**Background**

We supply hands to builders of humanoid robots and robot arms, who fit them to their own wrists. Their machines must pick up and use things made for people. They need a dexterous right hand with four fingers and a thumb, complete in itself: the arm offers only a flange, a supply and a data bus.

**Goals**

- 21 joints, 16 of them driven. The last joint of each digit may follow its neighbour.
- 15 N square to each finger's pad and 14 N to the thumb's, in any pose. The digits must withstand 20 N and 18 N.
- Open to fully closed in 1.5 s.
- While gripping, a fingertip returns to the same point within 0.5 mm.
- Touch sensing on all five tips.
- The grasp must hold when the arm's emergency stop cuts the supply.
- A customer's technician can change one finger with hand tools, leaving the other three in place.

**Constraints**

- At most 290 mm long overall with straight fingers. The palm is at most 115 mm wide without the thumb.
- Mass at most 1.25 kg, since it comes off the arm's payload.
- Arm flange: 63 mm across over its outer 20 mm, with a 31.5 mm centring boss 1.5 mm high and six M3 screws on a 50 mm circle.
- Supply 24 V, at most 72 W. One four-pole plug through the wrist carries the supply and a CAN bus.
- Indoor use, dry, 10 to 40 °C, no washing down.
- 400 hands a year. Making cost at most €6,000.

---

## What 15 N at a fingertip asks

The pad's centre lies about 88 mm from the knuckle of a straight finger, so 15 N asks up to 15 × 0.088 = 1.3 N m there. The thumb's pad lies 106 mm from its base pivot: 14 × 0.106 = 1.5 N m. The 290 mm length, the 115 mm palm and the bare flange put every motor inside the hand. The stop condition asks for drives that hold without current.

## Fourteen small screws

I size the options round a 10 mm coreless motor with a 36:1 planetary gear, which gives 1.3 mN m × 36 × 0.8 = 37 N mm.

| Option | What it gives | Verdict |
|---|---|---|
| Gearmotor in each joint | 37 N mm against 1,300 | 35 times too weak |
| Cable on a 3 mm radius spool | 12 N; a 6.3 mm knuckle lever needs about 210 N | too weak, and does not lock |
| M2.3 × 0.4 screw and push rod | 37 × 2π / 0.4 × 0.35 = 200 N | chosen |

At 35% efficiency the screw cannot be driven backwards. Peak thrust is 310 N. At 54,000 rpm the rod moves 10 mm/s.

One gearmotor type serves all 14 screw drives. That is 5,600 a year of one item, which helps the cost aim.

## Three drives under each finger

Two 10 mm motors side by side, 10.6 mm apart, need 20.6 mm. The third stands behind them. This makes a finger base 21 mm wide at a pitch of 21.3 mm, and four fit the palm easily.

The two front drives pull ball-ended rods on a cross pin of the first link. Equal travel bends the knuckle and opposite travel swings the finger by ±10°. Two motors thus share the knuckle's load, where a separate swing motor would idle during a grip.

The rear drive pulls a rocker, which pulls a rod to the middle link. Its pull works against the knuckle. Including that, I estimate at most 155 N from each front drive, against 200 N rated.

The rear drive's lever on the middle joint falls from 7.8 mm on a straight finger to 2.2 mm in a hook (knuckle straight, outer joints fully bent). There I estimate 285 N for 15 N at the pad, which is within the peak but above the rating. At 20 N it becomes 285 × 20/15 = 380 N, held by the locked screw. The rod's eye then carries 380 / (1.76 × 2) = 108 MPa.

A crossed link bends the tip with the middle joint, and a small tension spring takes up its play.

## A thumb on a turret

The thumb needs 76° of rotation and 90° of swing. A slotted lever with an 8 mm arm would need 2 × 8 × tan 45° = 16 mm of stroke for the swing, more than any drive here has. Both axes get a 12 V servo and a gear pair, 50:12 for rotation and 36:12 for swing.

- **Rotation:** 0.55 × 0.9 × 50/12 = 2.06 N m peak. A thumb lying out to the side asks at most 14 × 0.135 = 1.9 N m.
- **Swing:** 1.49 N m peak. A force square to the pad does not load this axis.
- **Bearings:** two flanged 10 × 15 × 4 mm bearings stand 12.5 mm apart. With the thumb forward, 18 N loads the front one with 18 × 162 / 12.5 = 233 N, against a static rating of about 430 N.

Two screw drives lie head to tail in the first thumb link. Their pins run in hardened slots. The base drive's smallest lever is 8 mm, so it gives 1.6 N m rated against 1.5 N m. The middle drive gives 1.4 N m against 14 × 0.065 = 0.9 N m, the pull of the tip's coupling link included.

## Materials for 400 hands

There are 21 aluminium shapes. At an assumed €15,000 a die, casting them would cost 21 × 15,000 / 400 = €790 a hand in the first year, and the bores would still need reaming. Milling from bar needs no dies; its price is still to be compared. Milling asks for rounded inner corners and pockets that are open to the cutter.

| Pieces | Material | Process |
|---|---|---|
| Shells, frame, pad carriers, turret dome, thumb covers | aluminium 6061-T6 | milled, anodised |
| Wrist flange | aluminium 6061-T6 | turned, milled, anodised |
| Links, finger bases, swing seats, rockers, thumb structure | aluminium 7075-T6 | milled, anodised |
| Push rods, bushes | phosphor bronze | turned |
| Lead screws | stainless steel 304 | headed, thread rolled |
| Ball rods, pull rods, coupling links | stainless steel 304 | cut from 2 mm sheet |
| Thumb lever and slot bush | stainless steel 420 | hardened to 50 HRC |
| Turret gear and pinions; swing gear | 42CrMo4; 16MnCr5 | hobbed, hardened |
| Pads | silicone | moulded |

I buy the gearmotors, servos, potentiometers, bearings, pivot balls, ground pins and tactile arrays. The back shell also carries a 1.5 mm acrylic window.

## Sensing and wires through moving joints

A linear potentiometer reads each push rod, beyond the play of gear and screw. A 9.6 × 14.4 mm tactile array lies under each tip pad. Its lead runs inside the links and is glued at mid-link, so that each joint flexes its own slack length. The thumb's bus and the swing servo's lead pass through the turret's 6.5 mm bore.

Each digit has its own board, joined to the main board by one lead. The supply plug is reached through an opening in the wrist flange.

## Building it and changing a finger

1. Fit the turret to the frame, then the flange.
2. Build each finger as a module and fix it to the frame with two M2.5 screws.
3. Add the main board, the palm shell, the thumb and the back shell.

To change a finger, take out nine M1.6 shell screws, take off the back shell and lift the palm shell over the straight, swung-out thumb. Two screws and one plug then free the finger towards the back.

## Check against the brief

| Target | Verdict |
|---|---|
| 21 joints, 16 driven | met: 4 × 4 + 5 = 21, of which 4 × 3 + 4 = 16 |
| 15 N at the fingers | to be tested: the hook needs peak thrust and has almost nothing left after friction; at rated thrust it gives 200/285 × 15 = 10.5 N. The linkage's friction must first be worked out, and the rocker's pivots moved if it takes more than 310 − 285 = 25 N |
| 14 N at the thumb | to be tested: 8% margin at the base before friction; rotation relies on servo peak torque, since the rated torque gives 0.94 / 0.135 = 7 N; how long the servo bears its peak must be worked out |
| Withstand 20 N and 18 N | missed on paper: in the hook the 3 × 8 × 3 mm thrust bearing sees 0.5 × 380 = 190 N equivalent, against about 180 N static rating. Before release, each screw needs an added axial ball bearing with a static rating well above these estimated 380 N, for which room has to be worked out in the finger bases and the thumb's drive case. At the thumb, 18 × 0.135 = 2.4 N m exceeds the rotation servo's 2.06 N m, so that axis gives way |
| Close in 1.5 s | met unloaded if the thumb is already swung out: 1.2 s, set by the thumb base (48.5° at 41°/s) and the knuckle. From beside the palm the thumb first swings 60° in 0.3 s, which leaves no margin; its base must then beat 41°/s, as 7.2 mm of travel at 10 mm/s allows |
| Return within 0.5 mm | to be tested: a ball rod's two pins with 0.03 mm each and two eyes with 0.04 mm each allow 0.14 × 88 / 6.3 = 2 mm of free play, which a grip takes to one side; the push rod must return within 0.5 × 6.3 / 88 = 0.036 mm |
| Touch on five tips | met: a 6 × 12 array under each tip pad |
| Hold without supply | met on the 14 screw axes; missed on the two thumb servo axes, which have no lock: only gear friction keeps the load from dropping. Before release, both servos need a brake that grips without current, at a cost in room, mass and power still to be worked out. Put on in every grip, it also withstands the 18 N if the rotation servo's brake and gears bear 18 × 0.135 × 12/50 = 0.58 N m at the pinion |
| Change one finger | met: nine shell screws, two finger screws, one plug |
| Length 290 mm, palm 115 mm | met: 263.5 mm and about 100 mm |
| 1.25 kg | 1.1 kg by estimate; to be weighed. The added bearings and brakes have 0.15 kg left |
| Arm flange and plug | met for the flange: a 31.5 mm recess 2 mm deep and six M3 threads on a 50 mm circle. The plug needs the arm's flange open 15 mm off its centre, which the buyer has yet to confirm |
| 24 V, 72 W | met if the converter reaches 90%: 12 V × 5 A / 0.9 = 67 W. Full demand is 6 A, so the controller must share it out |
| Indoor, dry | met for dry rooms only: joints are open and unsealed. 10 to 40 °C isn't shown: the motors' and converter's heat at 40 °C has to be worked out |
| €6,000 | not costed; served by one gearmotor type, four like fingers and no casting dies; parts and assembly must be priced before release |

I accept two more trade-offs. Neighbouring fingers must swing together. The thumb must leave the palm before it turns or bends fully. Wear of the bronze threads is untested. So is the life of the small thrust bearings. I accept neither: the threads' life at 200 N must be proved before release, and the bearings carry up to 200 N in ordinary work, while catalogues advise at most a quarter of the static rating, 45 N, for a purely axial load on so small a bearing. The added axial bearings must therefore be chosen for their life at 200 N too. The model does not yet include these added bearings or the brakes on the two thumb servos.

design.py (build123d, millimetres) builds the pieces and their assembly, and ends with product, the parts list, where each made piece names the folder of its shop programs. Its other words: bodies: what moves as one, the first standing still; joins: how the copies of a body hold; joints: a tree, each at 0 in the pose drawn; loops: pins that close a linkage; couples: gears, screws, belts and cables; springs: their two ends; order: each copy with the way it comes from, and how far; show: about six seconds of the product at work; stands: false if it is held, hung or bolted down; mounted: what a wall, door or bench holds; part_of: the larger machine; yearly: how many are made in a year; spec: the ratings, loads, sizes and flows of such a product; drives: what moves each axis; tools: tool points with their payload; harnesses: wires and cables with their ends, holds and runs, cut to length. Part 1 of 3:

FILE: design.py
"""Linkage-driven five-finger robot hand, right: 16 driven and 5 passive joints.

The wrist face lies on z = 0, the back of the hand faces -y and the thumb stands at -x.
In a link's own frame the origin is its pivot, z runs along it and +y is its gripping side.
"""

import functools
import math
from bisect import bisect
from itertools import accumulate

from build123d import *


# ---- Fits and threads
OVERSIZE, RUNNING = 0.02, 0.05  # over the reamed hole that grips a pin: the ground pin, and the hole that runs on it
PRESS = 2
PIN, RUN = PRESS + OVERSIZE, PRESS + RUNNING
PLAY, BOND, SEAM = 0.1, 0.05, 0.15  # beside a hinge, under a bonded piece, at a seam
PITCH = {1.6: 0.35, 2: 0.4, 2.3: 0.4, 2.5: 0.45, 3: 0.5, 9: 0.5}
CLEARANCE = {1.6: 1.8, 2: 2.2, 2.5: 2.7, 3: 3.4}

# ---- Knuckles: four like fingers, staggered in height and arched in depth
FINGER_PITCH, STAGGER, ARCH = 21.3, 6, 4
MIDDLE_KNUCKLE = (-4, -6, 163.5)
KNUCKLES = {name: (MIDDLE_KNUCKLE[0] + k * FINGER_PITCH, MIDDLE_KNUCKLE[1] + abs(k) * ARCH, MIDDLE_KNUCKLE[2] - abs(k) * STAGGER)
            for name, k in (("index", -1), ("middle", 0), ("ring", 1), ("little", 2))}
SWING_RANGE, KNUCKLE_RANGE, MIDDLE_RANGE = 10, 85.9, 101.9  # the tip follows through 79 degrees
FINGER_FORCE, THUMB_FORCE = (15, 20), (14, 18)

# ---- Finger links; pivots are (y, z) in the frame of the link that carries them
HALF, CORNER = 8.2, 5.5  # half the width, and the radius of the back's edges
FORK, CHANNEL = 6.9, 4.7  # half-widths inside a fork and inside a link
LEAN, TIP_SEAM = 11, 18  # the straight finger leans back from its middle joint; slant of the last seam
MIDDLE_PIVOT = (-2, 42)
TIP_PIVOT = (0, 31 / math.cos(math.radians(LEAN)))
BOSS, CHEEK = 2.6, 3.9  # radii of a fork's eye and of the cheek that turns in it
CROSS_PIN, ROCKER_BALL, ROCKER_ROD = (6, 6.2), (-5.2, 5.7), (1.1, 16.4)  # rocker pivots
PULL_PIN, TIP_PIN = (4.4, 3.8), (3.9, 2.3)
ANCHOR_PIN = (MIDDLE_PIVOT[0] - 2.2, MIDDLE_PIVOT[1] + 3)
FIRST_BACK, FIRST_RIM, FIRST_FACE, FIRST_ROOT = -9, 3, 8.3, 12.3
MIDDLE_BACK, MIDDLE_RIM, MIDDLE_FACE = -7, 4.5, 10
FIRST_PAD, MIDDLE_PAD, PAD_WALL = (13.5, 31.5), (7.5, 23.5), 1.2
RIB_PITCH, GROOVE_WIDTH, GROOVE_DEPTH = 1.8, 0.6, 0.25
LINK_SHEET, EYE = 2, 2  # thickness of the flat links and radius of their eyes
ROCKER_HALF, CLEVIS = 3.7, 3.1
ROCKER_ARM_HALF = 3
BALL_D, BALL_WIDTH, BALL_EYE, BALL_ROD = 4.2, 3, 3, 27
REAR_BALL_ROD = 28
SPRING_D, SPRING_WIRE, SPRING_FREE, SPRING_FITTED = 2.2, 0.25, 10, 13
SPRING_LUG, LUG_R = (-2.6, 16.4), 1.4
# z, half-width, back, face, widest line, fullness
TIP_ROWS = [(-6, 8.2, -7, 6, 0, 3), (0, 8.2, -7, 6, 0, 3), (6, 8.2, -7.4, 6.6, -0.5, 3), (9.5, 8.2, -7.7, 7.2, -1, 2.9), (15, 8.1, -8.2, 5.9, -2.5, 2.8),
            (20, 7.7, -8.6, 3.4, -4, 2.7), (24, 6.7, -8.8, 0.5, -5.2, 2.5), (27, 4.7, -8.7, -2.6, -6.2, 2.3), (28.4, 2.6, -8.1, -4.7, -6.5, 2.1), (28.8, 1, -7.1, -5.9, -6.5, 2)]
TIP_SPLIT = [(12, 6.2), (3.5, 6.2, 2), (-1.4, 9, 5), (-3.2, 14, 8), (-7.8, 30), (12, 30)]  # the pad's side outline
SENSOR, SENSOR_AT, SENSOR_TILT = (9.6, 0.3, 14.4), (0.9, 15.6), 23

# ---- Swing seat and finger base, in the knuckle's frame
SWING_Z = -13
SEAT_BACK, SEAT_FRONT, SEAT_HALF, SEAT_DEPTH = -10.2, 13, 9.1, 6
SEAT_RAIL = 1.1  # beside the front ball rods
POST, POST_R = 2, 4.3
STUD_D, STUD_SPIGOT, STUD_FACE = 5, 3, 8.9
TRUNNION = 3
SWING_BUSH, SHAFT_BUSH = (TRUNNION + RUNNING, 5, POST), (5, 8, 2.5)  # bore, outside, width
THRUST_BEARING, TURRET_BEARING = (3, 8, 3), (10, 15, 4, 16.5, 0.8)  # the same, and a flange's diameter and width
DRIVES = {"inner": (-5.3, 7.3), "outer": (5.3, 7.3), "rear": (0, -2.5)}
DRIVE_Z = -65.3  # underside of the thrust bearings
BASE_HALF, BASE_BACK, BASE_FRONT, BASE_TOP, BASE_LEDGE = 10.5, -8.9, 12.5, -33.3, -40
BASE_SCREWS = (-45, -57)
EYE_RELIEF = (6.8, 1.8)  # diameter and depth of the room for a front ball rod's eye and pin, drawn in
FINGER_BOARD_Z, FINGER_BOARD_HALF, FINGER_BOARD_SCREWS = (-84, -36.5), 9.8, [(-7.2, -63), (7.2, -63)]

# ---- Linear drive, along z from the underside of its thrust bearing
MOTOR_D, MOTOR_LENGTH, NOSE_D, NOSE, PILOT = 10, 21, 9, 4, 1.5
BRUSH_CAP_D, BRUSH_CAP = 8, 2.5
SCREW_D, COLLAR_D, COLLAR, JOURNAL, SPIGOT = 2.3, 4.2, 1, 2.1, 2.5
LOCK_NUT = (4.5, 1.8)  # across flats, height
ROD_D, ROD_HOME, NUT, KEY_AT = 6, 5.3, 4, 6
FINGER_STROKE, FINGER_ROD, FINGER_FORK = 14, 26.2, 3.4
THUMB_STROKE, THUMB_ROD, THUMB_ROD_FORK = 10, 17.5, 5.8
BASE_STROKE = 7.6  # of the thumb's base drive
POT_WIDTH, POT_HEIGHT, POT_FACE, WIPER = 4.6, 2.2, 6.4, 3.2

# ---- Thumb
TURRET_AT = (-20, 21, 56)
THUMB_POSE = {"rotation": 0, "swing": 40, "base": 11, "middle": 26}  # as drawn; the rotation from level, the others from the open end of each range
ROTATION_RANGE, THUMB_SWING_RANGE, THUMB_BASE_RANGE, THUMB_MIDDLE_RANGE = (-28, 48), 90, 48.5, 69.3  # the tip follows through 72 degrees
THUMB_OPEN = 31  # between bracket and first link
BASE_PIVOT, BRACKET_HALF, BRACKET_EYE = (-30, 5), 5.5, 4.5  # (x, z) on the bracket
THUMB_FIRST, THUMB_MIDDLE = 55, 35
BASE_ARM, MIDDLE_ARM = 8, 7  # from each pivot to its drive
THUMB_HALF, THUMB_BACK, THUMB_RIM, THUMB_FACE, THUMB_FORK = 9.5, -9, 4, 9, 7.6
EAR_R, EAR_FACE, CAP_R, BARREL = 8.6, 11.6, 8.4, 3.7
THUMB_ANCHOR, THUMB_TIP_PIN = (6, THUMB_FIRST - 2.1), (-6.2, -3)
THUMB_SPRING_PIN, THUMB_SPRING_LUG = (-5.8, 8), (-5.8, 21)
THUMB_TIP_SCALE, THUMB_TIP_LEAN = (THUMB_HALF / HALF, 1.28, 1.02), 15
COVER_SCREW, HOUSING_SCREW, THUMB_SPLIT, CHEEK_FACE = (1.5, 12), (-7, 7.5), -1, 8.6
THUMB_FLOOR, CASE_FOOT, CASE_SCREWS, CASE_DOWEL = -10.2, 1.8, [(-7.3, 34), (-7.3, 42)], (-7.3, 38)  # (x, z) on the drive case's foot
THUMB_BOARD_SCREWS = [(0.5, 29), (0.5, 40)]
THUMB_ROWS = [(-8, 8.6, -4, 6, -0.5, 3), (-4, 10, -9, 9, -0.5, 3.2), (2, 11.4, -13, 12.5, -0.5, 3.4), (8, 12.4, -14.8, 15, -0.5, 3.5), (20, 13.6, -16, 16, -0.5, 3.4),
              (35, 14, -16.2, 16.2, -0.5, 3.3), (47, 13.4, -15, 15.6, -0.5, 3.5), (58, 12.2, -13.2, 14, -0.5, 3.8)]
DOME_R, DOME_BORE, DOME_SKIRT, DOME_SCREW, DOME_SEAT = 21, 17.7, -9.5, -12.5, 8
TURRET_FLOOR, TURRET_BACK, TURRET_BORE, TURRET_SHOULDER, GEAR_SEAT = -16.5, -19, 6.5, 5.7, 9.5
MODULE, PINION_TEETH, SWING_TEETH, TURRET_TEETH, GEAR_WIDTH, BACKLASH, SHIFT = 0.5, 12, 36, 50, 2.5, 0.04, 0.3
SERVO, SERVO_AXIS, SERVO_SCREWS, SPLINE_D, GEAR_GAP = (8, 23.5, 17), 18.5, (-3.5, -13.5), 3, 0.3

# ---- Palm
WRIST_R, FLANGE_R, FLANGE_Z, WRIST_SCREW_Z = 34.6, 32, (18, 26), 22.8
MOUNT_CIRCLE, MOUNT_PILOT = 50, 31.5  # circle and pilot of ISO 9409-1-50, tapped M3
FOOT_SCREWS = [(20.5 * math.cos(math.radians(a)), 20.5 * math.sin(math.radians(a))) for a in (-5, 60, 120, 185)]
FOOT_TOP, FRAME_BACK, FRAME_FRONT, FRAME_PLATE = 32, -15, 17.5, 3
MAIN_BOARD_Y, MAIN_BOARD_SCREWS = -19.2, [(-18, 32), (17, 32), (17, 50)]
PLUG_AT, PLUG_PINS_Z, PLUG_PEG = (6, -13.4), 36.9, 4.32  # Micro-Fit 3.0 socket, 2 x 2
SIDE_WALL, FACE_WALL = 1.5, 2.3
# z, thumb side, little-finger side; the back's fullness and depths across; the palm's fullness and depths across
PALM_ROWS = [
    (0, -WRIST_R, WRIST_R, 2, *[WRIST_R] * 3, 2, *[WRIST_R] * 5),
    (30, -WRIST_R, WRIST_R, 2, *[WRIST_R] * 3, 2, *[WRIST_R] * 5),
    (38, -36.8, 38.4, 2, 33, 34.4, 32, 2.1, 35.5, 35.5, 34, 31, 30),
    (46, -43.5, 42.8, 2.2, 28, 33, 28, 2.5, 34, 34, 32, 27, 26),
    (58, -47.8, 47.9, 2.9, 26, 29, 26, 3.6, 33, 33, 28, 24.5, 25),
    (72, -47.8, 51.5, 3.4, 25, 26.5, 25, 4.4, 32, 32, 26, 23, 25),
    (88, -45.6, 52.4, 3.7, 24.5, 25, 23.5, 4.6, 32, 31.5, 24, 22.5, 25),
    (105, -43.5, 52.4, 4, 24, 24.2, 22, 5.2, 30, 29, 22.5, 22.5, 24.5),
    (125, -41.2, 51.6, 4.4, 22.5, 23.2, 20, 5.8, 26, 25, 22.3, 22.5, 24),
    (142, -38.9, 50, 5, 20.5, 22.4, 17, 6, 24, 23.5, 23, 23, 24),
    (158, -36.2, 47.4, 6, 17.5, 21.6, 14, 6, 23, 23, 23, 23, 23),
    (174, -34, 45, 7, 14, 18.6, 11.5, 6, 22, 22, 22, 22, 22)]
TAB_TOP, SIDE_TOP, SCALLOP, SCALLOP_DEPTH = 8.7, -8.5, 4.2, 8  # the knuckle edge, from each knuckle
LIP_TOP, LIP_R = 150.5, 110
WINDOW = [(0, 79.5), (10, 78.9), (20, 76.8), (29.5, 72.4), (35.2, 63), (32, 54.6), (23.5, 51.6), (12, 53.6), (0, 55.2)]  # one half
WINDOW_Y, WINDOW_Z, WINDOW_R, WINDOW_TILT, WINDOW_SHEET = -32.8, 64, 260, 6, 1.5
PALM_PAD = [(-12, 141, 14), (-34.5, 126, 8), (-37, 90, 9), (-18, 84, 14), (5, 81, 7), (13, 62, 20), (19, 46, 5), (34, 46, 8), (42.5, 72, 30), (42.5, 131, 9), (18, 140, 40)]
PAD_SINK, PAD_PROUD = 0.9, 0.5
OPENING_R, OPENING_FLOOR = 21.7, 8.5
SIDE_SCREWS = [(-1, 43.4, 7, 86), (-1, 32.6, 7, 35.5), (1, 42.7, 7, 52)]  # side, half-width to the lap, y, z
LAP, SWELL, SWELL_REACH = 3.1, {1: 1.3, -1: 5.5}, 11.5

# ---- Boards, each in its own x and y
THIN_BOARD, MAIN_BOARD = 1.0, 1.6
BUS, SENSOR_NETS = ("+12V", "GND", "COMMAND", "REPLY"), ("+3V3", "GND", "SCL", "SDA")
FINGER_MOTOR_PADS = [(-7.3, -82.3), (7.3, -82.3), (0, -82.3)]
FINGER_SOCKETS = [(-3 + 8.5 * k, 58.6) for k in range(4)]
THUMB_SOCKETS = [(-20.5, 41.6), (-12.5, 41.6), (7, 50)]  # thumb, swing servo, rotation servo

X, Y, Z = Vector(1, 0, 0), Vector(0, 1, 0), Vector(0, 0, 1)
CUT, KEEP = Mode.SUBTRACT, Mode.INTERSECT
FAR = 200


# ---- Plane geometry
def turned(p, degrees):
    """The point (y, z) after its link has bent by so many degrees."""
    c, s = math.cos(math.radians(degrees)), math.sin(math.radians(degrees))
    return (p[0] * c + p[1] * s, p[1] * c - p[0] * s)


def plus(p, q):
    return (p[0] + q[0], p[1] + q[1])


def minus(p, q):
    return (p[0] - q[0], p[1] - q[1])


def toward(p, q, length):
    return plus(p, [v * length / math.dist(p, q) for v in minus(q, p)])


def tan(degrees):
    return math.tan(math.radians(degrees))


def shift(teeth):
    """The pinion's profile is shifted out, and its wheel's as far in."""
    return SHIFT if teeth == PINION_TEETH else -SHIFT


def tip_radius(teeth):
    return MODULE * (teeth / 2 + 1 + shift(teeth))


def serration(grow=0.0):
    """The corners of the servos' 12-tooth spline."""
    return [turned((0, SPLINE_D / 2 + grow - 0.2 * (k % 2)), 15 * k) for k in range(24)]


def centres(teeth):
    """Centre distance between a wheel and its pinion."""
    return MODULE * (teeth + PINION_TEETH) / 2


# ---- Sizes that follow from the above
BASE_TRAVEL, MIDDLE_TRAVEL = BASE_ARM * tan(THUMB_BASE_RANGE / 2), MIDDLE_ARM * tan(THUMB_MIDDLE_RANGE / 2)
THUMB_REACH = ROD_HOME + 0.2 + THUMB_ROD  # from a thumb drive's bearing to its pin, drawn in
BASE_DRIVE_Z, MIDDLE_DRIVE_Z = BASE_TRAVEL + THUMB_REACH, THUMB_FIRST - MIDDLE_TRAVEL - THUMB_REACH
SWING_PINION = (math.sqrt(centres(SWING_TEETH) ** 2 - (TURRET_FLOOR + SERVO_AXIS) ** 2), TURRET_FLOOR + SERVO_AXIS)
TURRET_PINION = (TURRET_AT[0] + math.sqrt(centres(TURRET_TEETH) ** 2 - (TURRET_AT[2] - FOOT_TOP - SERVO_AXIS) ** 2), FOOT_TOP + SERVO_AXIS)
SWING_GEAR_Z = SERVO[2] / 2 + GEAR_GAP
SEAT_Y = TURRET_AT[1] + TURRET_BACK - 0.5  # front of the frame's turret seat
GEAR_HUB = 0.8
FINGER_POTS = [(x, DRIVE_Z + ROD_HOME + KEY_AT + FINGER_STROKE / 2) for x, _ in DRIVES.values()]
THUMB_TRACK = ROD_HOME + KEY_AT + THUMB_STROKE / 2
THUMB_POTS = [(BASE_ARM, BASE_DRIVE_Z - THUMB_TRACK + THUMB_STROKE - BASE_STROKE), (-MIDDLE_ARM, MIDDLE_DRIVE_Z + THUMB_TRACK)]
COUPLING_ENDS = turned(minus(ANCHOR_PIN, MIDDLE_PIVOT), LEAN), plus(TIP_PIVOT, TIP_PIN)
THUMB_COUPLING_ENDS = minus(THUMB_ANCHOR, (0, THUMB_FIRST)), plus((0, THUMB_MIDDLE), THUMB_TIP_PIN)
PULL_ROD_ENDS = ROCKER_ROD, plus(MIDDLE_PIVOT, turned(PULL_PIN, -LEAN))


# ---- Sketches
def outline(*corners):
    """A polygon; a corner with a third number is rounded to that radius."""
    points = [c[:2] for c in corners]
    if sum(a[0] * b[1] - a[1] * b[0] for a, b in zip(points, points[1:] + points[:1])) < 0:
        points.reverse()
    with BuildSketch() as sketch:
        Polygon(*points, align=None)
        for u, v, radius in (c for c in corners if len(c) == 3):
            fillet(sketch.vertices().sort_by_distance((u, v, 0))[0], radius)
    return sketch.sketch


def panel(u0, u1, v0, v1, radius=0):
    return outline(*[(*p, radius) if radius else p for p in ((u0, v0), (u1, v0), (u1, v1), (u0, v1))])


def disc(at, radius):
    with BuildSketch() as sketch:
        with Locations(tuple(at)):
            Circle(radius)
    return sketch.sketch


def lever(*eyes):
    """The taut outline round eyes (u, v, radius), given in turn."""
    eyes = list(eyes)
    if sum(a[0] * b[1] - a[1] * b[0] for a, b in zip(eyes, eyes[1:] + eyes[:1])) < 0:
        eyes.reverse()
    flanks = []
    for a, b in zip(eyes, eyes[1:] + eyes[:1]):
        out = math.atan2(b[1] - a[1], b[0] - a[0]) - math.acos((a[2] - b[2]) / math.dist(a[:2], b[:2]))
        flanks.append([(e[0] + e[2] * math.cos(out), e[1] + e[2] * math.sin(out)) for e in (a, b)])
    with BuildSketch() as sketch:
        with BuildLine():
            for flank, following in zip(flanks, flanks[1:] + flanks[:1]):
                TangentArc(flank[1], following[0], tangent=Line(*flank) % 1)
        make_face()
    return sketch.sketch


def slot(a, b, width):
    return lever((*a, width / 2), (*b, width / 2))


def merged(*shapes, less=()):
    with BuildSketch() as sketch:
        for shape in shapes:
            add(shape)
        for shape in less:
            add(shape, mode=CUT)
    return sketch.sketch


def gear_outline(teeth):
    """Involute teeth of 20 degrees, the first one on +x."""
    pitch = MODULE * teeth / 2
    base, root, top = pitch * math.cos(math.radians(20)), tip_radius(teeth) - 2.25 * MODULE, tip_radius(teeth)
    involute = lambda r: math.tan(math.acos(base / r)) - math.acos(base / r)
    half = lambda r: (MODULE * (math.pi / 2 + 2 * shift(teeth) * tan(20)) - BACKLASH) / (2 * pitch) + involute(pitch) - involute(max(r, base))
    radii = [max(base, root) + (top - max(base, root)) * k / 3 for k in range(4)]
    with BuildSketch() as sketch:
        with BuildLine():
            for k in range(teeth):
                at = lambda r, side, k=k: (r * math.cos(a := k * math.tau / teeth + side * half(r)), r * math.sin(a))
                for side in (-1, 1):
                    Spline(*[at(r, side) for r in radii])
                    if root < base:
                        Line(at(root, side), at(base, side))
                ThreePointArc(at(top, -1), at(top, 0), at(top, 1))
                RadiusArc(at(root, 1), at(root, -1, k + 1), -root)
        make_face()
    return sketch.sketch


def window_outline(grow=0.0):
    """The kidney shape on the back of the hand, in (x, z)."""
    ring = WINDOW + [(-x, z) for x, z in WINDOW[-2:0:-1]]
    curve = Edge.make_spline([Vector(*p) for p in ring[::-1]], periodic=True, tangents=[Vector(*minus(ring[k - 1], ring[(k + 1) % len(ring)])) for k in reversed(range(len(ring)))])
    ways = [curve % (k / 28) for k in range(28)]
    return Face(Wire([Edge.make_spline([curve @ (k / 28) + way.cross(Z) * grow for k, way in enumerate(ways)], ways, periodic=True)]))


# ---- Features of the piece that is being built
def across(sketch, x0, x1, mode=Mode.ADD):
    """Extrudes a sketch in (y, z) from x0 to x1."""
    return extrude(Plane.YZ.offset(min(x0, x1)) * sketch, abs(x1 - x0), dir=X, mode=mode)


def both_sides(sketch, x0, x1, mode=Mode.ADD):
    for side in (1, -1):
        across(sketch, side * x0, side * x1, mode)


def through(sketch, y0, y1, mode=Mode.ADD):
    """Extrudes a sketch in (x, z) from y0 to y1."""
    return extrude(Plane.XZ.offset(-min(y0, y1)) * sketch, abs(y1 - y0), dir=Y, mode=mode)


def upward(sketch, z0, z1, mode=Mode.ADD):
    """Extrudes a sketch in (x, y) from z0 to z1."""
    return extrude(Plane.XY.offset(min(z0, z1)) * sketch, abs(z1 - z0), dir=Z, mode=mode)


def spun(profile, mode=Mode.ADD):
    """Revolves corners (radius, z) about z."""
    return revolve(Plane.XZ * outline(*profile), Axis.Z, mode=mode)


HOLES = []  # the hole table: kind, mouth, direction, diameter, depth


def hole(kind, at, way, d, depth):
    """A hole that is made by "drill", "ream", "tap", "flat" (a flat-bottomed drill), "bore" or "sink" (90 degrees)."""
    HOLES.append((kind, tuple(at), tuple(way), d, depth))
    plane = Plane(at, z_dir=way)
    add(Solid.make_cone(d / 2, d / 2 - depth, depth, plane) if kind == "sink" else Solid.make_cylinder(d / 2, depth, plane), mode=CUT)


def pin_hole(at, d, half):
    """A reamed hole right across a link."""
    hole("ream", (half, *at), -X, d, 2 * half)


def tapped(at, way, d, depth):
    """A blind thread, with its core hole three pitches deeper."""
    hole("drill", at, way, d - PITCH[d], depth + 3 * PITCH[d])
    hole("tap", at, way, d, depth)


def bearing_seat(at, way, d, depth, both_ends=False):
    """N7, with a lead-in; one that takes a bearing at both ends is finished right through."""
    hole("bore" if d > 6 else "ream", at, way, d - 0.01, depth + 0.3 * both_ends)
    hole("sink", at, way, d + 0.5, 0.3)
    if both_ends:
        hole("sink", Vector(at) + way * depth, -way, d + 0.5, 0.3)


def countersunk(at, way, d, depth):
    hole("drill", at, way, CLEARANCE[d], depth)
    hole("sink", at, way, 2.24 * d, 0.62 * d)


# ---- Sculpted bodies
def even(rows, count, steps):
    """Rows at even steps, on curves that pass through the given ones without overshoot."""
    rates = [[(v - u) / h for u, v in zip(a, b)] for a, b, h in zip(rows, rows[1:], steps)]
    slopes = [rates[0], *([2 * p * q / (p + q) if p * q > 0 else 0 for p, q in zip(a, b)] for a, b in zip(rates, rates[1:])), rates[-1]]
    run, out = [0, *accumulate(steps)], []
    for i in range(count):
        k = min(bisect(run, s := i * run[-1] / (count - 1)), len(steps)) - 1
        t, h = (s - run[k]) / steps[k], steps[k]
        out.append([(1 + 2 * t) * (1 - t) ** 2 * a + t * (1 - t) ** 2 * h * p + t * t * (3 - 2 * t) * b + t * t * (t - 1) * h * q
                    for a, b, p, q in zip(rows[k], rows[k + 1], slopes[k], slopes[k + 1])])
    return out


def arch(half, depth, fullness, count):
    """Evenly spaced points on half a superellipse, as fractions of its half-width and depth."""
    fine = [(math.copysign(abs(math.cos(t)) ** (2 / fullness), math.cos(t)), round(math.sin(t), 12) ** (2 / fullness)) for t in (k * math.pi / 600 for k in range(601))]
    run = [0, *accumulate(math.hypot((b[0] - a[0]) * half, (b[1] - a[1]) * depth) for a, b in zip(fine, fine[1:]))]
    spots = [(bisect(run, s := run[-1] * k / count) - 1, s) for k in range(1, count)]
    return [fine[0], *([u + (v - u) * (s - run[i]) / (run[i + 1] - run[i]) for u, v in zip(fine[i], fine[i + 1])] for i, s in spots), fine[-1]]


def bow(points, side):
    """A spline through an arch's points that leaves and arrives along y."""
    step = sum((b - a).length for a, b in zip(points, points[1:])) / (len(points) - 1)
    return Edge.make_spline(points, [Y * side * step, Y * -side * step], parameters=list(range(len(points))), scale=False)


def sculpted(rows, count=16):
    """A smooth body along z through rows (z, half-width, back, face, widest line, fullness)."""
    steps = [math.hypot(b[0] - a[0], max(abs(v - u) for u, v in zip(a[1:4], b[1:4]))) for a, b in zip(rows, rows[1:])]
    return Solid.make_loft([Wire([bow([Vector(u * half, mid + v * (y - mid), z) for u, v in arch(half, abs(y - mid), n, 12)], side) for y, side in ((face, 1), (back, -1))])
                            for z, half, back, face, mid, n in even(rows, count, steps)])


@functools.cache
def tip_body(size=(1, 1, 1), under=0.0):
    """A fingertip with its pad, or the same so far under its skin."""
    wide, deep, long = size
    return sculpted([(z * long, half * wide - under, back * deep + under, face * deep - 1.2 * under, mid * deep, n) for z, half, back, face, mid, n in TIP_ROWS], 22)


@functools.cache
def thumb_body():
    return sculpted(THUMB_ROWS)


@functools.cache
def palm_body(side, under=0.0, under_face=None):
    """The back (-1) or palm (1) half of the hand, or what lies so far under its skin at the sides and on the face."""
    grid = []
    for z, x0, x1, *rest in even(PALM_ROWS, 36, [b[0] - a[0] for a, b in zip(PALM_ROWS, PALM_ROWS[1:])]):
        fullness, *depths = rest[:4] if side < 0 else rest[4:]
        across_hand = [row[0] for row in even([[d] for d in depths], 401, [1] * (len(depths) - 1))]
        grid.append([Vector((x0 + x1) / 2 + u * (x1 - x0) / 2, side * v * across_hand[round(200 * (u + 1))], z) for u, v in arch((x1 - x0) / 2, across_hand[200], fullness, 24)])
    sections = []
    for i, row in enumerate(grid):
        points = []
        for k, p in enumerate(row):
            along = row[k + 1] - row[k - 1] if 0 < k < len(row) - 1 else Y * (side if k == 0 else -side)
            out = along.cross(Z).normalized() * side
            rise = grid[min(i + 1, len(grid) - 1)][k] - grid[max(i - 1, 0)][k]
            depth = under + ((under_face or under) - under) * out.Y ** 2
            points.append(p - out * depth * math.hypot(1, rise.dot(out) / rise.Z) + Z * (bool(under) * ((i == len(grid) - 1) - (i == 0))))
        for edge, _, _, z in SIDE_SCREWS if under_face else ():  # the wall swells round each side screw, without an undercut
            rim, swell = max(edge * p.X for p in points), SWELL[side] * math.exp(-((points[0].Z - z - 1) / 8) ** 2)
            points = [p - X * edge * swell * max(0, 1 - (rim - edge * p.X) / SWELL_REACH) ** 2 for p in points]
        close = [points[-1], points[-1] - Y * side, points[0] - Y * side, points[0]] if under else [points[-1], points[0]]
        sections.append(Wire([bow(points, side), *(Edge.make_line(a, b) for a, b in zip(close, close[1:]))]))
    return Solid.make_loft(sections)


def window_axis():
    """The plane whose z is the axis that the window is curved round."""
    centre = plus((WINDOW_Y, WINDOW_Z), turned((WINDOW_R, 0), WINDOW_TILT))
    return Plane((0, *centre), x_dir=X, z_dir=(0, *turned((0, 1), WINDOW_TILT)))


def window_barrel(under=0.0):
    """All that lies behind the window's curved face, or behind a face so far under it."""
    return Solid.make_cylinder(WINDOW_R - under, 120, window_axis().offset(-60))


def shell_room(side):
    """The hollow of a shell, less the band that sits on the flange."""
    with BuildPart() as room:
        add(palm_body(side, SIDE_WALL, FACE_WALL))
        spun([(FLANGE_R + 0.04, FLANGE_Z[0]), (FLANGE_R + 0.04, FLANGE_Z[1] - 2), (WRIST_R - 0.6, FLANGE_Z[1] + 6), (WRIST_R - 0.6, FLANGE_Z[0])], CUT)
    return room.part


def radial(degrees):
    return Vector(math.cos(math.radians(degrees)), math.sin(math.radians(degrees)), 0)


WRIST_SCREWS = {1: (30, 90, 150), -1: (210, 270, 330)}
SCREW_LAND = 0.9  # the wall that is left under a sunk head


def wrist_holes(side):
    for angle in WRIST_SCREWS[side]:
        mouth = radial(angle) * (WRIST_R + 0.5) + Z * WRIST_SCREW_Z
        hole("flat", mouth, -radial(angle), 3.2, WRIST_R + 0.5 - FLANGE_R - SCREW_LAND)
        hole("drill", mouth, -radial(angle), CLEARANCE[1.6], 4)


# ---- Palm
def make_back_shell():
    with BuildPart() as shell:
        loft([Plane.XZ.offset(-y) * window_outline(grow) for y, grow in ((-14, 5.5), (-25, 3.6), (-37, 0.8))])  # the window's raised rim
        add(window_barrel(), mode=KEEP)
        add(palm_body(-1))
        add(shell_room(-1), mode=CUT)
        rebate = through(window_outline(0.5), -40, -20, Mode.PRIVATE)
        add(rebate - window_barrel(WINDOW_SHEET + SEAM), mode=CUT)
        through(window_outline(-2.5), -40, -14, CUT)
        fingers = list(KNUCKLES.values())
        for k, (x, y, z) in enumerate(fingers):  # a tab behind each knuckle
            x0, x1 = x - (FINGER_PITCH / 2 if k else 30), x + (FINGER_PITCH / 2 if k < 3 else 30)
            edge = y + SEAT_BACK - 0.6
            across(outline((-40, z + TAB_TOP), (edge, z + TAB_TOP), (edge, z + SIDE_TOP, 6), (10, z + SIDE_TOP), (10, FAR), (-40, FAR)), x0, x1, CUT)
        for a, b in zip(fingers, fingers[1:]):  # a flared scallop between the tabs
            x, z = (a[0] + b[0]) / 2, min(a[2], b[2]) + TAB_TOP - SCALLOP_DEPTH + SCALLOP / 2
            skin = min(p.Y for p, _ in palm_body(-1).find_intersection_points(Axis((x, 0, z), -Y)))
            loft([Plane.XZ.offset(out - skin) * lever((x, z, r), (x, z + 6, 0.45 * r)) for out, r in ((-1.8, SCALLOP / 2 - 0.3), (1.8, SCALLOP / 2 + 3.3))], mode=CUT)
            through(slot((x, z), (x, FAR), SCALLOP), -40, 0, CUT)
        for side, half, y, z in SIDE_SCREWS:  # laps that take the palm shell's screws
            add(across(panel(0, y + 2.5, z - 2.1, z + 2.1), side * (half - LAP), side * 60, Mode.PRIVATE) & palm_body(1, SIDE_WALL + PLAY, FACE_WALL + PLAY))
            for kind, d in (("drill", 1.6 - PITCH[1.6]), ("tap", 1.6)):
                hole(kind, (side * (half + 0.5), y, z), X * -side, d, LAP + 0.5)
        wrist_holes(-1)
    return shell.part


def make_palm_shell():
    index, little = KNUCKLES["index"], KNUCKLES["little"]
    with BuildPart() as room:
        add(shell_room(1))
        across(outline((32.4, FLANGE_Z[1]), (29.7, 34), (29.7, 52), (40, 52), (40, FLANGE_Z[1])), -40, 40, CUT)  # stiffens the wrist under the thumb
    with BuildPart() as above:
        lip = Plane((MIDDLE_KNUCKLE[0], 0, LIP_TOP - LIP_R), x_dir=Y, z_dir=X)
        across(panel(-5, 40, 120, FAR), -60, 60)
        revolve(lip * outline((-6, 0), (-6, -LIP_R), (21.5, -LIP_R, 4), (26, 9 - LIP_R), (41, 9 - LIP_R), (41, 0)), Axis(lip.origin, Y), mode=CUT)
        for x0, x1, (_, y, z) in ((-60, -30, index), (44, 60, little)):  # cheeks beside the outer knuckles
            across(outline((-6, 120), (-6, z + SIDE_TOP), (15, z + SIDE_TOP, 1.5), (15, 120)), x0, x1, CUT)
    with BuildPart() as opening:
        span = TURRET_AT[2] - OPENING_R, TURRET_AT[2] + OPENING_R
        through(panel(-80, TURRET_AT[0] + OPENING_R + 2, *span, 15), 0, 50)
        across(panel(OPENING_FLOOR, 80, *span, 14), -60, 20, KEEP)
        through(disc(TURRET_AT[::2], DOME_R + 0.5), -1, 50)
    with BuildPart() as shell:
        add(palm_body(1))
        add(through(outline(*PALM_PAD), 5, 50, Mode.PRIVATE) - palm_body(1, PAD_SINK), mode=CUT)
        add(room.part, mode=CUT)
        add(above.part, mode=CUT)
        add(opening.part, mode=CUT)
        for side, half, y, z in SIDE_SCREWS:
            hole("flat", (side * (half + 6), y, z), X * -side, 3.2, 6 - SCREW_LAND)
            hole("drill", (side * (half + 6), y, z), X * -side, CLEARANCE[1.6], 6.5)
        wrist_holes(1)
    return shell.part


def palm_pad_outline():
    with BuildSketch() as sketch:
        add(outline(*PALM_PAD))
        offset(amount=-0.3)
    return sketch.sketch


def make_palm_pad():
    with BuildPart() as pad:
        through(palm_pad_outline(), 5, 50)
        add(palm_body(1, -PAD_PROUD), mode=KEEP)
        add(palm_body(1, PAD_SINK - PLAY), mode=CUT)
    return pad.part


def make_window():
    with BuildPart() as window:
        through(window_outline(), -40, -20)
        add(window_barrel(), mode=KEEP)
        add(window_barrel(WINDOW_SHEET), mode=CUT)
    return window.part


def flange_profile():
    z0, z1 = FLANGE_Z
    return [(0, z0 + 2), (MOUNT_PILOT / 2, z0 + 2), (MOUNT_PILOT / 2, z0), (FLANGE_R - 0.5, z0), (FLANGE_R, z0 + 0.5), (FLANGE_R, z1 - 0.5), (FLANGE_R - 0.5, z1), (0, z1)]


def make_wrist_flange():
    z0, z1 = FLANGE_Z
    with BuildPart() as flange:
        spun(flange_profile())
        upward(panel(PLUG_AT[0] - 5.5, PLUG_AT[0] + 5.5, PLUG_AT[1] - 7, PLUG_AT[1] + 7, 2.2), z0, z1, CUT)
        for angle in WRIST_SCREWS[1] + WRIST_SCREWS[-1]:
            tapped(radial(angle) * FLANGE_R + Z * WRIST_SCREW_Z, -radial(angle), 1.6, 3.7)
            hole("drill", radial(angle + 15) * MOUNT_CIRCLE / 2 + Z * z0, Z, 3 - PITCH[3], z1 - z0)
            hole("tap", radial(angle + 15) * MOUNT_CIRCLE / 2 + Z * z0, Z, 3, z1 - z0)
        for at in FOOT_SCREWS:
            hole("flat", (*at, z0), Z, 6, 3.5)
            hole("drill", (*at, z0), Z, CLEARANCE[3], z1 - z0)
    return flange.part


def make_palm_frame():
    """Foot, turret seat and a stepped plate for the four finger bases."""
    x, _, z = TURRET_AT
    foot, outside, rim = FLANGE_Z[1], TURRET_BEARING[1], TURRET_BEARING[4]
    with BuildPart() as frame:
        (_, low, top), (middle_x, high, _), _, (little_x, _, little) = [(fx, fy + BASE_FRONT, fz + BASE_LEDGE) for fx, fy, fz in KNUCKLES.values()]
        left, right, edge = middle_x - FINGER_PITCH / 2, middle_x + FINGER_PITCH / 2, little_x - FINGER_PITCH / 2
        through(outline((4, FOOT_TOP, 4.2), (-1, FOOT_TOP), (-1, foot), (20, foot), (20, 40, 20), (edge, 60), (edge, 86, 4.2), (43, 86), (43, little), (edge, little, 4.2), (edge, top), (right, top, 4.2),
                        (right, top + STAGGER), (left, top + STAGGER), (left, top, 4.2), (-34, top), (-34, 82, 3), (4, 82, 14)), low, FRAME_FRONT)
        through(panel(left, right, 95, top + STAGGER), high, low)
        through(panel(edge, 50, 60, top), low, FRAME_FRONT - FRAME_PLATE, CUT)
        upward(outline((-25, FRAME_BACK), (25, FRAME_BACK), (25, FRAME_FRONT), (15, 21.5), (-15, 21.5), (-25, 8)), foot, FOOT_TOP)
        through(outline((-25, foot), (-8.7, foot), (-8.7, FOOT_TOP), (-13.5, FOOT_TOP, 4.2), (x + 10.5, z + 9.5, 9), (x - 11, z + 9.5, 9)), FRAME_BACK, SEAT_Y)
        through(outline((9.7, FOOT_TOP), (14, FOOT_TOP, 4.2), (14, 54), (20, 54), (20, FOOT_TOP, 4.2), (24.3, FOOT_TOP), (24.3, foot), (9.7, foot)), FRAME_BACK, FRAME_FRONT)
        upward(panel(0, 13, -25, -5, 2.6), foot, FOOT_TOP + 5, CUT)  # room for the socket
        for at in MAIN_BOARD_SCREWS:
            through(disc(at, 2.5), MAIN_BOARD_Y, FRAME_BACK)
            tapped((at[0], MAIN_BOARD_Y, at[1]), Y, 2, 5)
        for fx, fy, fz in KNUCKLES.values():
            floor = fy + BASE_FRONT + FRAME_PLATE
            if floor < FRAME_FRONT:
                through(panel(fx - 6.5, fx + 6.5, fz - 65, fz + BASE_LEDGE - 1.5, 3.2), floor, FRAME_FRONT, CUT)
            for dz in BASE_SCREWS:
                countersunk((fx, floor, fz + dz), -Y, 2.5, FRAME_PLATE)
        for y, way in ((FRAME_BACK, Y), (SEAT_Y, -Y)):
            hole("flat", (x, y, z), way, TURRET_BEARING[3] + 0.5, rim)
        bearing_seat((x, FRAME_BACK + rim, z), Y, outside, SEAT_Y - FRAME_BACK - 2 * rim, both_ends=True)
        for at in FOOT_SCREWS:
            tapped((*at, foot), Z, 3, 7.2)
        for along in SERVO_SCREWS:
            at = (TURRET_PINION[0], FRAME_BACK - GEAR_HUB + GEAR_GAP - along, foot)
            hole("flat", at, Z, 4.2, 3)
            hole("drill", at, Z, CLEARANCE[2], FOOT_TOP - foot)
    return frame.part


MAIN_BOARD_OUTLINE = [(-22.5, 28), (22.5, 28), (28, 46), (28, 62), (-7.5, 62), (-7.5, 45), (-25, 45), (-25, 36)]
THUMB_BOARD_OUTLINE = [(10.8, 5.5), (10.8, 45), (3, 45), (-2, 47), (-4, 50.8), (-9.6, 50.8), (-9.6, 17), (4.6, 17), (4.6, 5.5)]
FINGER_BOARD_OUTLINE = [(side * FINGER_BOARD_HALF, FINGER_BOARD_Z[end]) for side, end in ((-1, 0), (1, 0), (1, 1), (-1, 1))]


def bare_board(corners, screws, d, thickness, *holes):
    with BuildPart() as board:
        upward(merged(outline(*corners), less=[*holes, *(disc(at, CLEARANCE[d] / 2) for at in screws)]), 0, thickness)
    return board.part


def make_main_board():
    return bare_board(MAIN_BOARD_OUTLINE, MAIN_BOARD_SCREWS, 2, MAIN_BOARD, disc((PLUG_AT[0], PLUG_PINS_Z + PLUG_PEG), 1.5))


def make_finger_board():
    return bare_board(FINGER_BOARD_OUTLINE, FINGER_BOARD_SCREWS, 1.6, THIN_BOARD)


def make_thumb_board():
    return bare_board(THUMB_BOARD_OUTLINE, THUMB_BOARD_SCREWS, 1.6, THIN_BOARD)


# ---- Linear drives
def lead_screw_profile(stroke):
    end = ROD_HOME + stroke + NUT
    r, seat, spigot = SCREW_D / 2, THRUST_BEARING[0] / 2, PIN / 2
    return [(0, -COLLAR - SPIGOT), (spigot, -COLLAR - SPIGOT), (spigot, -COLLAR), (COLLAR_D / 2, -COLLAR), (COLLAR_D / 2, 0), (seat, 0),
            (seat, JOURNAL), (r, JOURNAL + 0.6), (r, end - 0.3), (r - 0.3, end), (0, end)]


def lead_screw(stroke):
    """M2.3 x 0.4; its spigot is pressed into the planet carrier."""
    with BuildPart() as screw:
        spun(lead_screw_profile(stroke))
    return screw.part


def make_finger_lead_screw():
    return lead_screw(FINGER_STROKE)


def make_thumb_lead_screw():
    return lead_screw(THUMB_STROKE)


def sleeve(bore, outside, length):
    with BuildPart() as ring:
        upward(merged(disc((0, 0), outside / 2), less=[disc((0, 0), bore / 2)]), 0, length)
    return ring.part


def bush(bore, outside, length):
    """Pressed into its seat."""
    return sleeve(bore, outside + OVERSIZE, length)


def make_swing_bush():
    return bush(*SWING_BUSH)


def make_shaft_bush():
    return bush(*SHAFT_BUSH)


def push_rod_profile(length):
    r = ROD_D / 2 - 0.02
    return [(0, 0), (r, 0), (r, length + 2), (r - 0.4, length + 2.4), (0, length + 2.4)]


def push_rod(length, fork, key):
    """The lead screw's nut, with a fork at its top and a seat for the key pin on one side."""
    with BuildPart() as rod:
        spun(push_rod_profile(length))
        upward(disc((0, 0), SCREW_D / 2), 0, NUT, CUT)
        upward(disc((0, 0), SCREW_D / 2 + PLAY), NUT, FAR, CUT)
        through(panel(-CLEVIS / 2, CLEVIS / 2, length - fork, FAR), -ROD_D, ROD_D, CUT)
        pin_hole((0, length), PRESS, ROD_D / 2)
        hole("ream", key * ROD_D / 2 + Z * KEY_AT, -key, PRESS, ROD_D)
    return rod.part


def make_finger_push_rod():
    return push_rod(FINGER_ROD, FINGER_FORK, -Y)


def make_thumb_push_rod():
    return push_rod(THUMB_ROD, THUMB_ROD_FORK, X)


def drive_bore(at, way, length):
    """Thread for the gearmotor's nose, seat for the thrust bearing and guide for the push rod, all in line."""
    mouth, deep = Vector(at) - way * (NOSE - PLAY), NOSE - PLAY
    hole("ream", mouth, way, ROD_D, deep + length)
    hole("flat", mouth, way, NOSE_D - PITCH[NOSE_D], deep)
    hole("bore", mouth, way, THRUST_BEARING[1], deep + THRUST_BEARING[2])
    hole("tap", mouth, way, NOSE_D, deep - 0.8)


def key_slot(u, start, stroke):
    """Keeps the push rod from turning and ends its travel."""
    return slot((u, start), (u, start + stroke), PRESS + PLAY)


def make_finger_base():
    """Case of a finger's three drives, with two posts for its swing seat."""
    bottom, key = DRIVE_Z - NOSE + PLAY, DRIVE_Z + ROD_HOME + KEY_AT
    rear, front = SEAT_BACK - PLAY, SEAT_FRONT + PLAY
    pots = (key - 4, FINGER_BOARD_Z[1] + 0.5)
    with BuildPart() as base:
        upward(outline((-BASE_HALF, BASE_BACK), (BASE_HALF, BASE_BACK), (BASE_HALF, BASE_FRONT, 5), (-BASE_HALF, BASE_FRONT, 5)), bottom, BASE_TOP)
        through(merged(disc((0, SWING_Z), POST_R), panel(-POST_R, POST_R, pots[1], SWING_Z)), rear - POST, rear)
        through(panel(-POST_R, POST_R, pots[1], SWING_Z - 5.5), rear, -7)
        through(merged(disc((0, SWING_Z), POST_R), panel(-POST_R, POST_R, BASE_LEDGE, SWING_Z)), front, front + POST)
        through(panel(-POST_R, POST_R, BASE_LEDGE, SWING_Z - 5.5), 11.5, front)
        through(panel(-20, 20, *pots), BASE_BACK, BASE_BACK + POT_HEIGHT + 0.2, CUT)
        both_sides(outline((-10, pots[0] + 1), (3, pots[0] + 1, 2.2), (3, pots[1] - 1, 2.2), (-10, pots[1] - 1)), 4, BASE_HALF, CUT)
        both_sides(panel(-10, -4.8, pots[0] + 1, pots[1] - 1, 1.6), 2.7, 4, CUT)
        for x, y in DRIVES.values():
            drive_bore((x, y, DRIVE_Z), Z, BASE_TOP - DRIVE_Z)
            through(key_slot(x, key, FINGER_STROKE), BASE_BACK, y, CUT)
        for which in ("inner", "outer"):
            hole("flat", (*DRIVES[which], BASE_TOP), -Z, *EYE_RELIEF)
        bearing_seat((0, rear - POST, SWING_Z), Y, SWING_BUSH[1], front - rear + 2 * POST, both_ends=True)
        for z in BASE_SCREWS:
            tapped((0, BASE_FRONT, z), -Y, 2.5, 6)
        for x, z in FINGER_BOARD_SCREWS:
            tapped((x, BASE_BACK, z), Y, 1.6, 3.7)
    return base.part


# ---- Fingers
def make_swing_seat():
    z0, z1, lug = SWING_Z - SEAT_DEPTH / 2, SWING_Z + SEAT_DEPTH / 2, ROCKER_HALF + 0.2
    with BuildPart() as seat:
        hood = outline((0, z1), (SEAT_BACK, z1), (SEAT_BACK, 8.4, 6), (-8.4, 11.7), (0, 11.7))  # over the rocker
        revolve(Plane.YZ * hood, Axis((0, 14, 0), Z))
        across(outline((-9, z1), (-9, 7, 4), (-6.6, 11.7), (-20, 11.7), (-20, z1)), -10, 10, KEEP)
        through(outline((-5.6, z1), (5.6, z1), (5.6, 8.5, 6), (4.4, 11.7), (-4.4, 11.7), (-5.6, 8.5, 6)), -20, 0, KEEP)
        upward(panel(-SEAT_HALF, SEAT_HALF, SEAT_BACK, SEAT_FRONT, 3.5), z0, z1)
        rail = SEAT_HALF - SEAT_RAIL
        half = [(7.2, -6.6, 1.1), (7.2, -4.2, 1.1), (lug, -4.2), (lug, 4.2), (rail, 4.2, 1.1), (rail, 10.5, 1.1), (2.4, 10.5, 1.1), (2.4, 9.2)]
        upward(outline(*half, *[(-c[0], *c[1:]) for c in half[::-1]]), z0, z1, CUT)  # the three rods and the sensor's lead pass here
        both_sides(merged(disc((0, 0), 4.2), panel(-4.2, 3.2, z1, 0)), lug, FORK - PLAY)
        pin_hole((0, 0), STUD_SPIGOT, FORK)
        hole("ream", (0, SEAT_FRONT, SWING_Z), -Y, TRUNNION, SEAT_FRONT - SEAT_BACK)
    return seat.part


def knuckle_stud_profile():
    head, r = STUD_FACE - FORK + PLAY, STUD_D / 2 - 0.015
    return [(0, -2.7), (STUD_SPIGOT / 2 - 0.2, -2.7), (STUD_SPIGOT / 2 + 0.01, -2.3), (STUD_SPIGOT / 2 + 0.01, 0), (r, 0), (r, head), (0, head)]


STUD_BORE = 1.5


def make_knuckle_stud():
    with BuildPart() as stud:
        spun(knuckle_stud_profile())
        upward(disc((0, 0), STUD_BORE / 2), -5, 5, CUT)
    return stud.part


def link_section(half, back, face):
    return outline((-half, back, CORNER), (half, back, CORNER), (half, face), (-half, face))


def fork_end(pivot, rim, start):
    """Side outline of a link's wall from start up to the eye at its far pivot, cut back on the gripping side."""
    y, z = pivot
    return merged(disc(pivot, BOSS), outline((y, start), (rim, start), (rim, z - 6), plus(pivot, turned((BOSS, 0), -20)), pivot))


def make_first_link():
    y, z = MIDDLE_PIVOT
    with BuildPart() as link:
        upward(link_section(HALF, FIRST_BACK, 12), -10, 50)
        back = outline((-10, FIRST_ROOT), (-6, FIRST_ROOT), (-6, 0), (y, 0), (y, z), (-10, z - 8 * tan(LEAN)))
        across(merged(back, fork_end(MIDDLE_PIVOT, FIRST_RIM, 0), lever((0, 0, 6), (*CROSS_PIN, BOSS)), panel(0, 7, 4, 9.9)), -HALF, HALF, KEEP)
        both_sides(disc((0, 0), 4.2), FORK, STUD_FACE)
        through(panel(-FORK, FORK, -20, FIRST_ROOT, 1.6), -20, 20, CUT)
        through(panel(-CHANNEL, CHANNEL, 0, 60), FIRST_BACK + 1.3, 20, CUT)
        through(panel(-FORK, 0, z - 9, 60, 1.1), y - CHEEK - 0.3, 20, CUT)
        anchor = merged(lever((*ANCHOR_PIN, 1.85), (y, z, 2.2), (y - 2.2, z - 3, 1.8)), outline((FIRST_BACK + 1, z - 6), (y, z - 6), (y, z), (FIRST_BACK + 1, z - (y - FIRST_BACK - 1) * tan(LEAN))))
        across(anchor, LINK_SHEET / 2 + PLAY, CHANNEL + 0.3)  # lug for the coupling link
        through(panel(CHANNEL - PLAY, FORK, z - 9.5, 60, 1.1), y - CHEEK - 0.3, 20, CUT)
        pin_hole((0, 0), STUD_D, STUD_FACE)
        for at in (CROSS_PIN, MIDDLE_PIVOT):
            pin_hole(at, PRESS, HALF)
        hole("ream", (CHANNEL, *ANCHOR_PIN), -X, PRESS, 4)
    return link.part


def joint_relief(slant, *corners):
    """Where a link is only as wide as its cheeks, so that the fork before it can turn past."""
    return merged(disc((0, 0), BOSS + 0.3), outline((-12, SEAM - 12 * tan(slant)), (0, SEAM), *corners, (14, corners[-1][1]), (14, -12), (-12, -12)))


def make_middle_link():
    z = TIP_PIVOT[1]
    with BuildPart() as link:
        upward(link_section(HALF, MIDDLE_BACK, 12), -10, 40)
        cheek = lever((0, 0, CHEEK), (3.8, 1, 3.6), (*PULL_PIN, 2.4))
        across(merged(outline((-8, SEAM), (0, SEAM), (0, z), (-8, z - 8 * tan(TIP_SEAM))), fork_end(TIP_PIVOT, MIDDLE_RIM, SEAM), cheek), -HALF, HALF, KEEP)
        both_sides(joint_relief(0, (-0.5, 2.6), (3.2, MIDDLE_PAD[0] - 0.2)), FORK - PLAY, 10, CUT)
        through(panel(-CHANNEL, CHANNEL, -20, 60), MIDDLE_BACK + 1.2, 20, CUT)
        through(panel(-FORK, FORK, z - 7.5, 60, 1.1), -CHEEK - 0.3, 20, CUT)
        pin_hole((0, 0), RUN, FORK)
        pin_hole(PULL_PIN, PRESS, FORK)
        pin_hole(TIP_PIVOT, PRESS, HALF)
    return link.part


def pad_section(rim, face, under=0.0):
    half, radius = HALF + SEAM - under, 4.6 - under
    return outline((-half, rim), (half, rim), (half, face - under, radius), (-half, face - under, radius))


def carrier_tongues(rim, face, *span):
    """Two tongues locate a carrier between its link's walls."""
    upward(panel(BOND - CHANNEL, CHANNEL - BOND, rim - 3, rim), *span)
    upward(panel(0.9 - CHANNEL, CHANNEL - 0.9, -10, face), -FAR, FAR, CUT)


def make_first_carrier():
    with BuildPart() as carrier:
        upward(pad_section(FIRST_RIM, FIRST_FACE, PAD_WALL + BOND), FIRST_PAD[0] - PLAY, FIRST_PAD[1])
        upward(pad_section(FIRST_RIM, FIRST_FACE, SEAM), 10, FIRST_PAD[0] - PLAY)
        carrier_tongues(FIRST_RIM, FIRST_FACE - 2.4, *FIRST_PAD)
    return carrier.part


def make_middle_carrier():
    with BuildPart() as carrier:
        upward(pad_section(MIDDLE_RIM, MIDDLE_FACE, PAD_WALL + BOND), *MIDDLE_PAD)
        carrier_tongues(MIDDLE_RIM, MIDDLE_FACE - 2.4, *MIDDLE_PAD)
    return carrier.part


def first_pad_form():
    """The first link's pad, solid, with its ribs across."""
    z0, z1 = FIRST_PAD
    with BuildPart() as form:
        upward(pad_section(FIRST_RIM + BOND, FIRST_FACE), z0, z1)
        skin = merged(panel(-10, 10, FIRST_RIM + 2.5, 12), less=[pad_section(FIRST_RIM, FIRST_FACE, GROOVE_DEPTH)])
        for k in range(1, round((z1 - z0) / RIB_PITCH)):
            upward(skin, z0 + k * RIB_PITCH - GROOVE_WIDTH / 2, z0 + k * RIB_PITCH + GROOVE_WIDTH / 2, CUT)
    return form.part


def middle_pad_form():
    """The middle link's pad, solid, with its ribs lengthwise."""
    with BuildPart() as form:
        grooves = [disc((k * RIB_PITCH, MIDDLE_FACE + 0.25), 0.4) for k in range(-2, 3)]
        upward(merged(pad_section(MIDDLE_RIM + BOND, MIDDLE_FACE), less=grooves), *MIDDLE_PAD)
    return form.part


def link_pad(form, face):
    with BuildPart() as pad:
        add(form)
        upward(pad_section(0, face, PAD_WALL), -FAR, FAR, CUT)
    return pad.part


def make_first_pad():
    return link_pad(first_pad_form(), FIRST_FACE)


def make_middle_pad():
    return link_pad(middle_pad_form(), MIDDLE_FACE)


def tip_split(size, gap=0.0):
    return outline(*[(y * size[1] + gap, z * size[2] + gap, *r) for y, z, *r in TIP_SPLIT])


def sensor_seat(size):
    """The slanted face under a tip's pad; its y is the way the sensor looks."""
    return Pos(0, SENSOR_AT[0] * size[1], SENSOR_AT[1] * size[2]) * Rot(SENSOR_TILT, 0, 0)

def sensor_boss(size, grow=0.0, lift=0.0):
    ends = [(sensor_seat(size) * Pos(0, lift, way * (SENSOR[2] / 2 + 0.2 + grow))).position for way in (-1, 1)]
    half = SENSOR[0] / 2 + 0.1 + grow
    with BuildPart() as boss:
        across(outline((ends[0].Y, 6), (ends[0].Y, ends[0].Z), (ends[1].Y, ends[1].Z), (-7 * size[1], ends[1].Z + 2), (-4, 6)), -half, half)
    return boss.part


def sensor_room(size):
    """The hollow in a tip's pad; its floor lies on the tactile array."""
    return sensor_boss(size, SEAM, SENSOR[1])


@functools.cache
def tip_pad_form(size):
    """A tip's pad, solid, with its ribs across."""
    with BuildPart() as grooves:
        for k in range(10):
            z = (8.6 + k * RIB_PITCH) * size[2]
            across(panel((2.2 - 0.68 * k) * size[1], 14, z, z + GROOVE_WIDTH), -12, 12)
        add(tip_body(size, GROOVE_DEPTH), mode=CUT)
    with BuildPart() as form:
        add(tip_body(size))
        across(tip_split(size, PLAY), -12, 12, KEEP)
        add(grooves.part, mode=CUT)
    return form.part


def tip_pad(size):
    with BuildPart() as pad:
        add(tip_pad_form(size))
        add(sensor_room(size), mode=CUT)
    return pad.part


def make_fingertip_pad():
    return tip_pad((1, 1, 1))


def make_thumb_tip_pad():
    return tip_pad(THUMB_TIP_SCALE)


LEAD_X = -3  # the lane of the sensor's lead through a finger


def tip_core(size):
    """The metal of a tip: its nail side, and the seat of its sensor."""
    with BuildPart() as core:
        add(tip_body(size))
        across(tip_split(size), -12, 12, CUT)
        add(sensor_boss(size))
    return core.part


def make_fingertip():
    with BuildPart() as tip:
        add(tip_core((1, 1, 1)))
        across(joint_relief(TIP_SEAM, (0.3, 2.6), (2.5, 5.3)), -12, 12, CUT)
        across(merged(lever((0, 0, CHEEK - 0.3), (*TIP_PIN, 2.3)), outline((0, 0), TIP_PIN, (6.1, TIP_PIN[1]), (5.6, 5.6), (0, 5.6))), PLAY - FORK, FORK - PLAY)
        for floor, corner in ((MIDDLE_BACK + 1.6, 1.6), (0, 1.1)):
            through(panel(-CHANNEL, CHANNEL, -20, 5.3, corner), floor, 20, CUT)
        through(slot((LEAD_X, 3), (LEAD_X, 11), 2.2), -2.5, 20, CUT)  # way for the sensor's lead
        pin_hole((0, 0), RUN, FORK)
        pin_hole(TIP_PIN, PRESS, FORK)
    return tip.part


def make_rocker():
    """Its hub spaces the front balls; its narrower arms pass the pad's carrier and the sensor's lead."""
    with BuildPart() as rocker:
        across(lever((*CROSS_PIN, 0.8), (*ROCKER_ROD, 2.2), (*ROCKER_BALL, 2.2)), -ROCKER_ARM_HALF, ROCKER_ARM_HALF)
        across(disc(CROSS_PIN, 2.4), -ROCKER_HALF, ROCKER_HALF)
        across(panel(-20, 2.6, -20, 20), -CLEVIS / 2, CLEVIS / 2, CUT)
        through(slot((0, ROCKER_ROD[1] - EYE), (0, 20), CLEVIS), -20, 20, CUT)
        pin_hole(CROSS_PIN, RUN, ROCKER_HALF)
        for at in (ROCKER_ROD, ROCKER_BALL):
            pin_hole(at, PRESS, ROCKER_ARM_HALF)
    return rocker.part


def bone(a, b, eye, width):
    return merged(disc(a, eye), disc(b, eye), slot(a, b, width))


def pull_rod_outline():
    return bone(*PULL_ROD_ENDS, EYE + 0.1, 2.2)


def make_pull_rod():
    with BuildPart() as rod:
        across(pull_rod_outline(), -LINK_SHEET / 2, LINK_SHEET / 2)
        for at in PULL_ROD_ENDS:
            pin_hole(at, RUN, LINK_SHEET / 2)
    return rod.part


def coupling_outline(ends, lug):
    """Two eyes, and between them a lug for the tip's spring."""
    root = toward(*ends, math.dist(ends[0], lug))
    return merged(bone(*ends, EYE, 2), lever((*lug, LUG_R), (*root, 0.9)))


def coupling_link(ends, lug):
    with BuildPart() as link:
        across(coupling_outline(ends, lug), -LINK_SHEET / 2, LINK_SHEET / 2)
        for at in ends:
            pin_hole(at, RUN, LINK_SHEET / 2)
        hole("drill", (LINK_SHEET / 2, *lug), -X, 1.2, LINK_SHEET)
    return link.part


def make_coupling_link():
    return coupling_link(COUPLING_ENDS, SPRING_LUG)


def make_thumb_coupling_link():
    return coupling_link(THUMB_COUPLING_ENDS, THUMB_SPRING_LUG)


def make_tip_spring():
    return sleeve(SPRING_D - 2 * SPRING_WIRE, SPRING_D, SPRING_FITTED)


def ball_rod_outline(length, eye=BALL_EYE):
    return bone((0, 0), (0, length), eye, 2.4)


def ball_rod(length):
    """Each eye is swaged round its ball."""
    with BuildPart() as rod:
        across(ball_rod_outline(length), -LINK_SHEET / 2, LINK_SHEET / 2)
        with Locations((0, 0, 0), (0, 0, length)):
            Sphere(BALL_D / 2 + 0.02, rotation=(0, 90, 0), mode=CUT)
    return rod.part


def make_ball_rod():
    return ball_rod(BALL_ROD)


def make_rear_ball_rod():
    return ball_rod(REAR_BALL_ROD)


SPACER = (PRESS + PLAY, 2 * EYE, CHANNEL - LINK_SHEET / 2 - PLAY)


def make_spacer():
    return sleeve(*SPACER)


# ---- Thumb
def turret_profile():
    """The hollow stub shaft as (radius, y)."""
    rear, r = FRAME_BACK - TURRET_AT[1], TURRET_BEARING[0] / 2
    end = rear - GEAR_HUB - GEAR_WIDTH
    return [(0, end), (GEAR_SEAT / 2 - 0.3, end), (GEAR_SEAT / 2 + 0.015, end + 0.5), (GEAR_SEAT / 2 + 0.015, rear + PLAY), (r - 0.1, rear + PLAY), (r, rear + 0.4),
            (r, TURRET_BACK - 0.5), (TURRET_SHOULDER, TURRET_BACK - 0.5), (TURRET_SHOULDER, TURRET_BACK), (0, TURRET_BACK)]
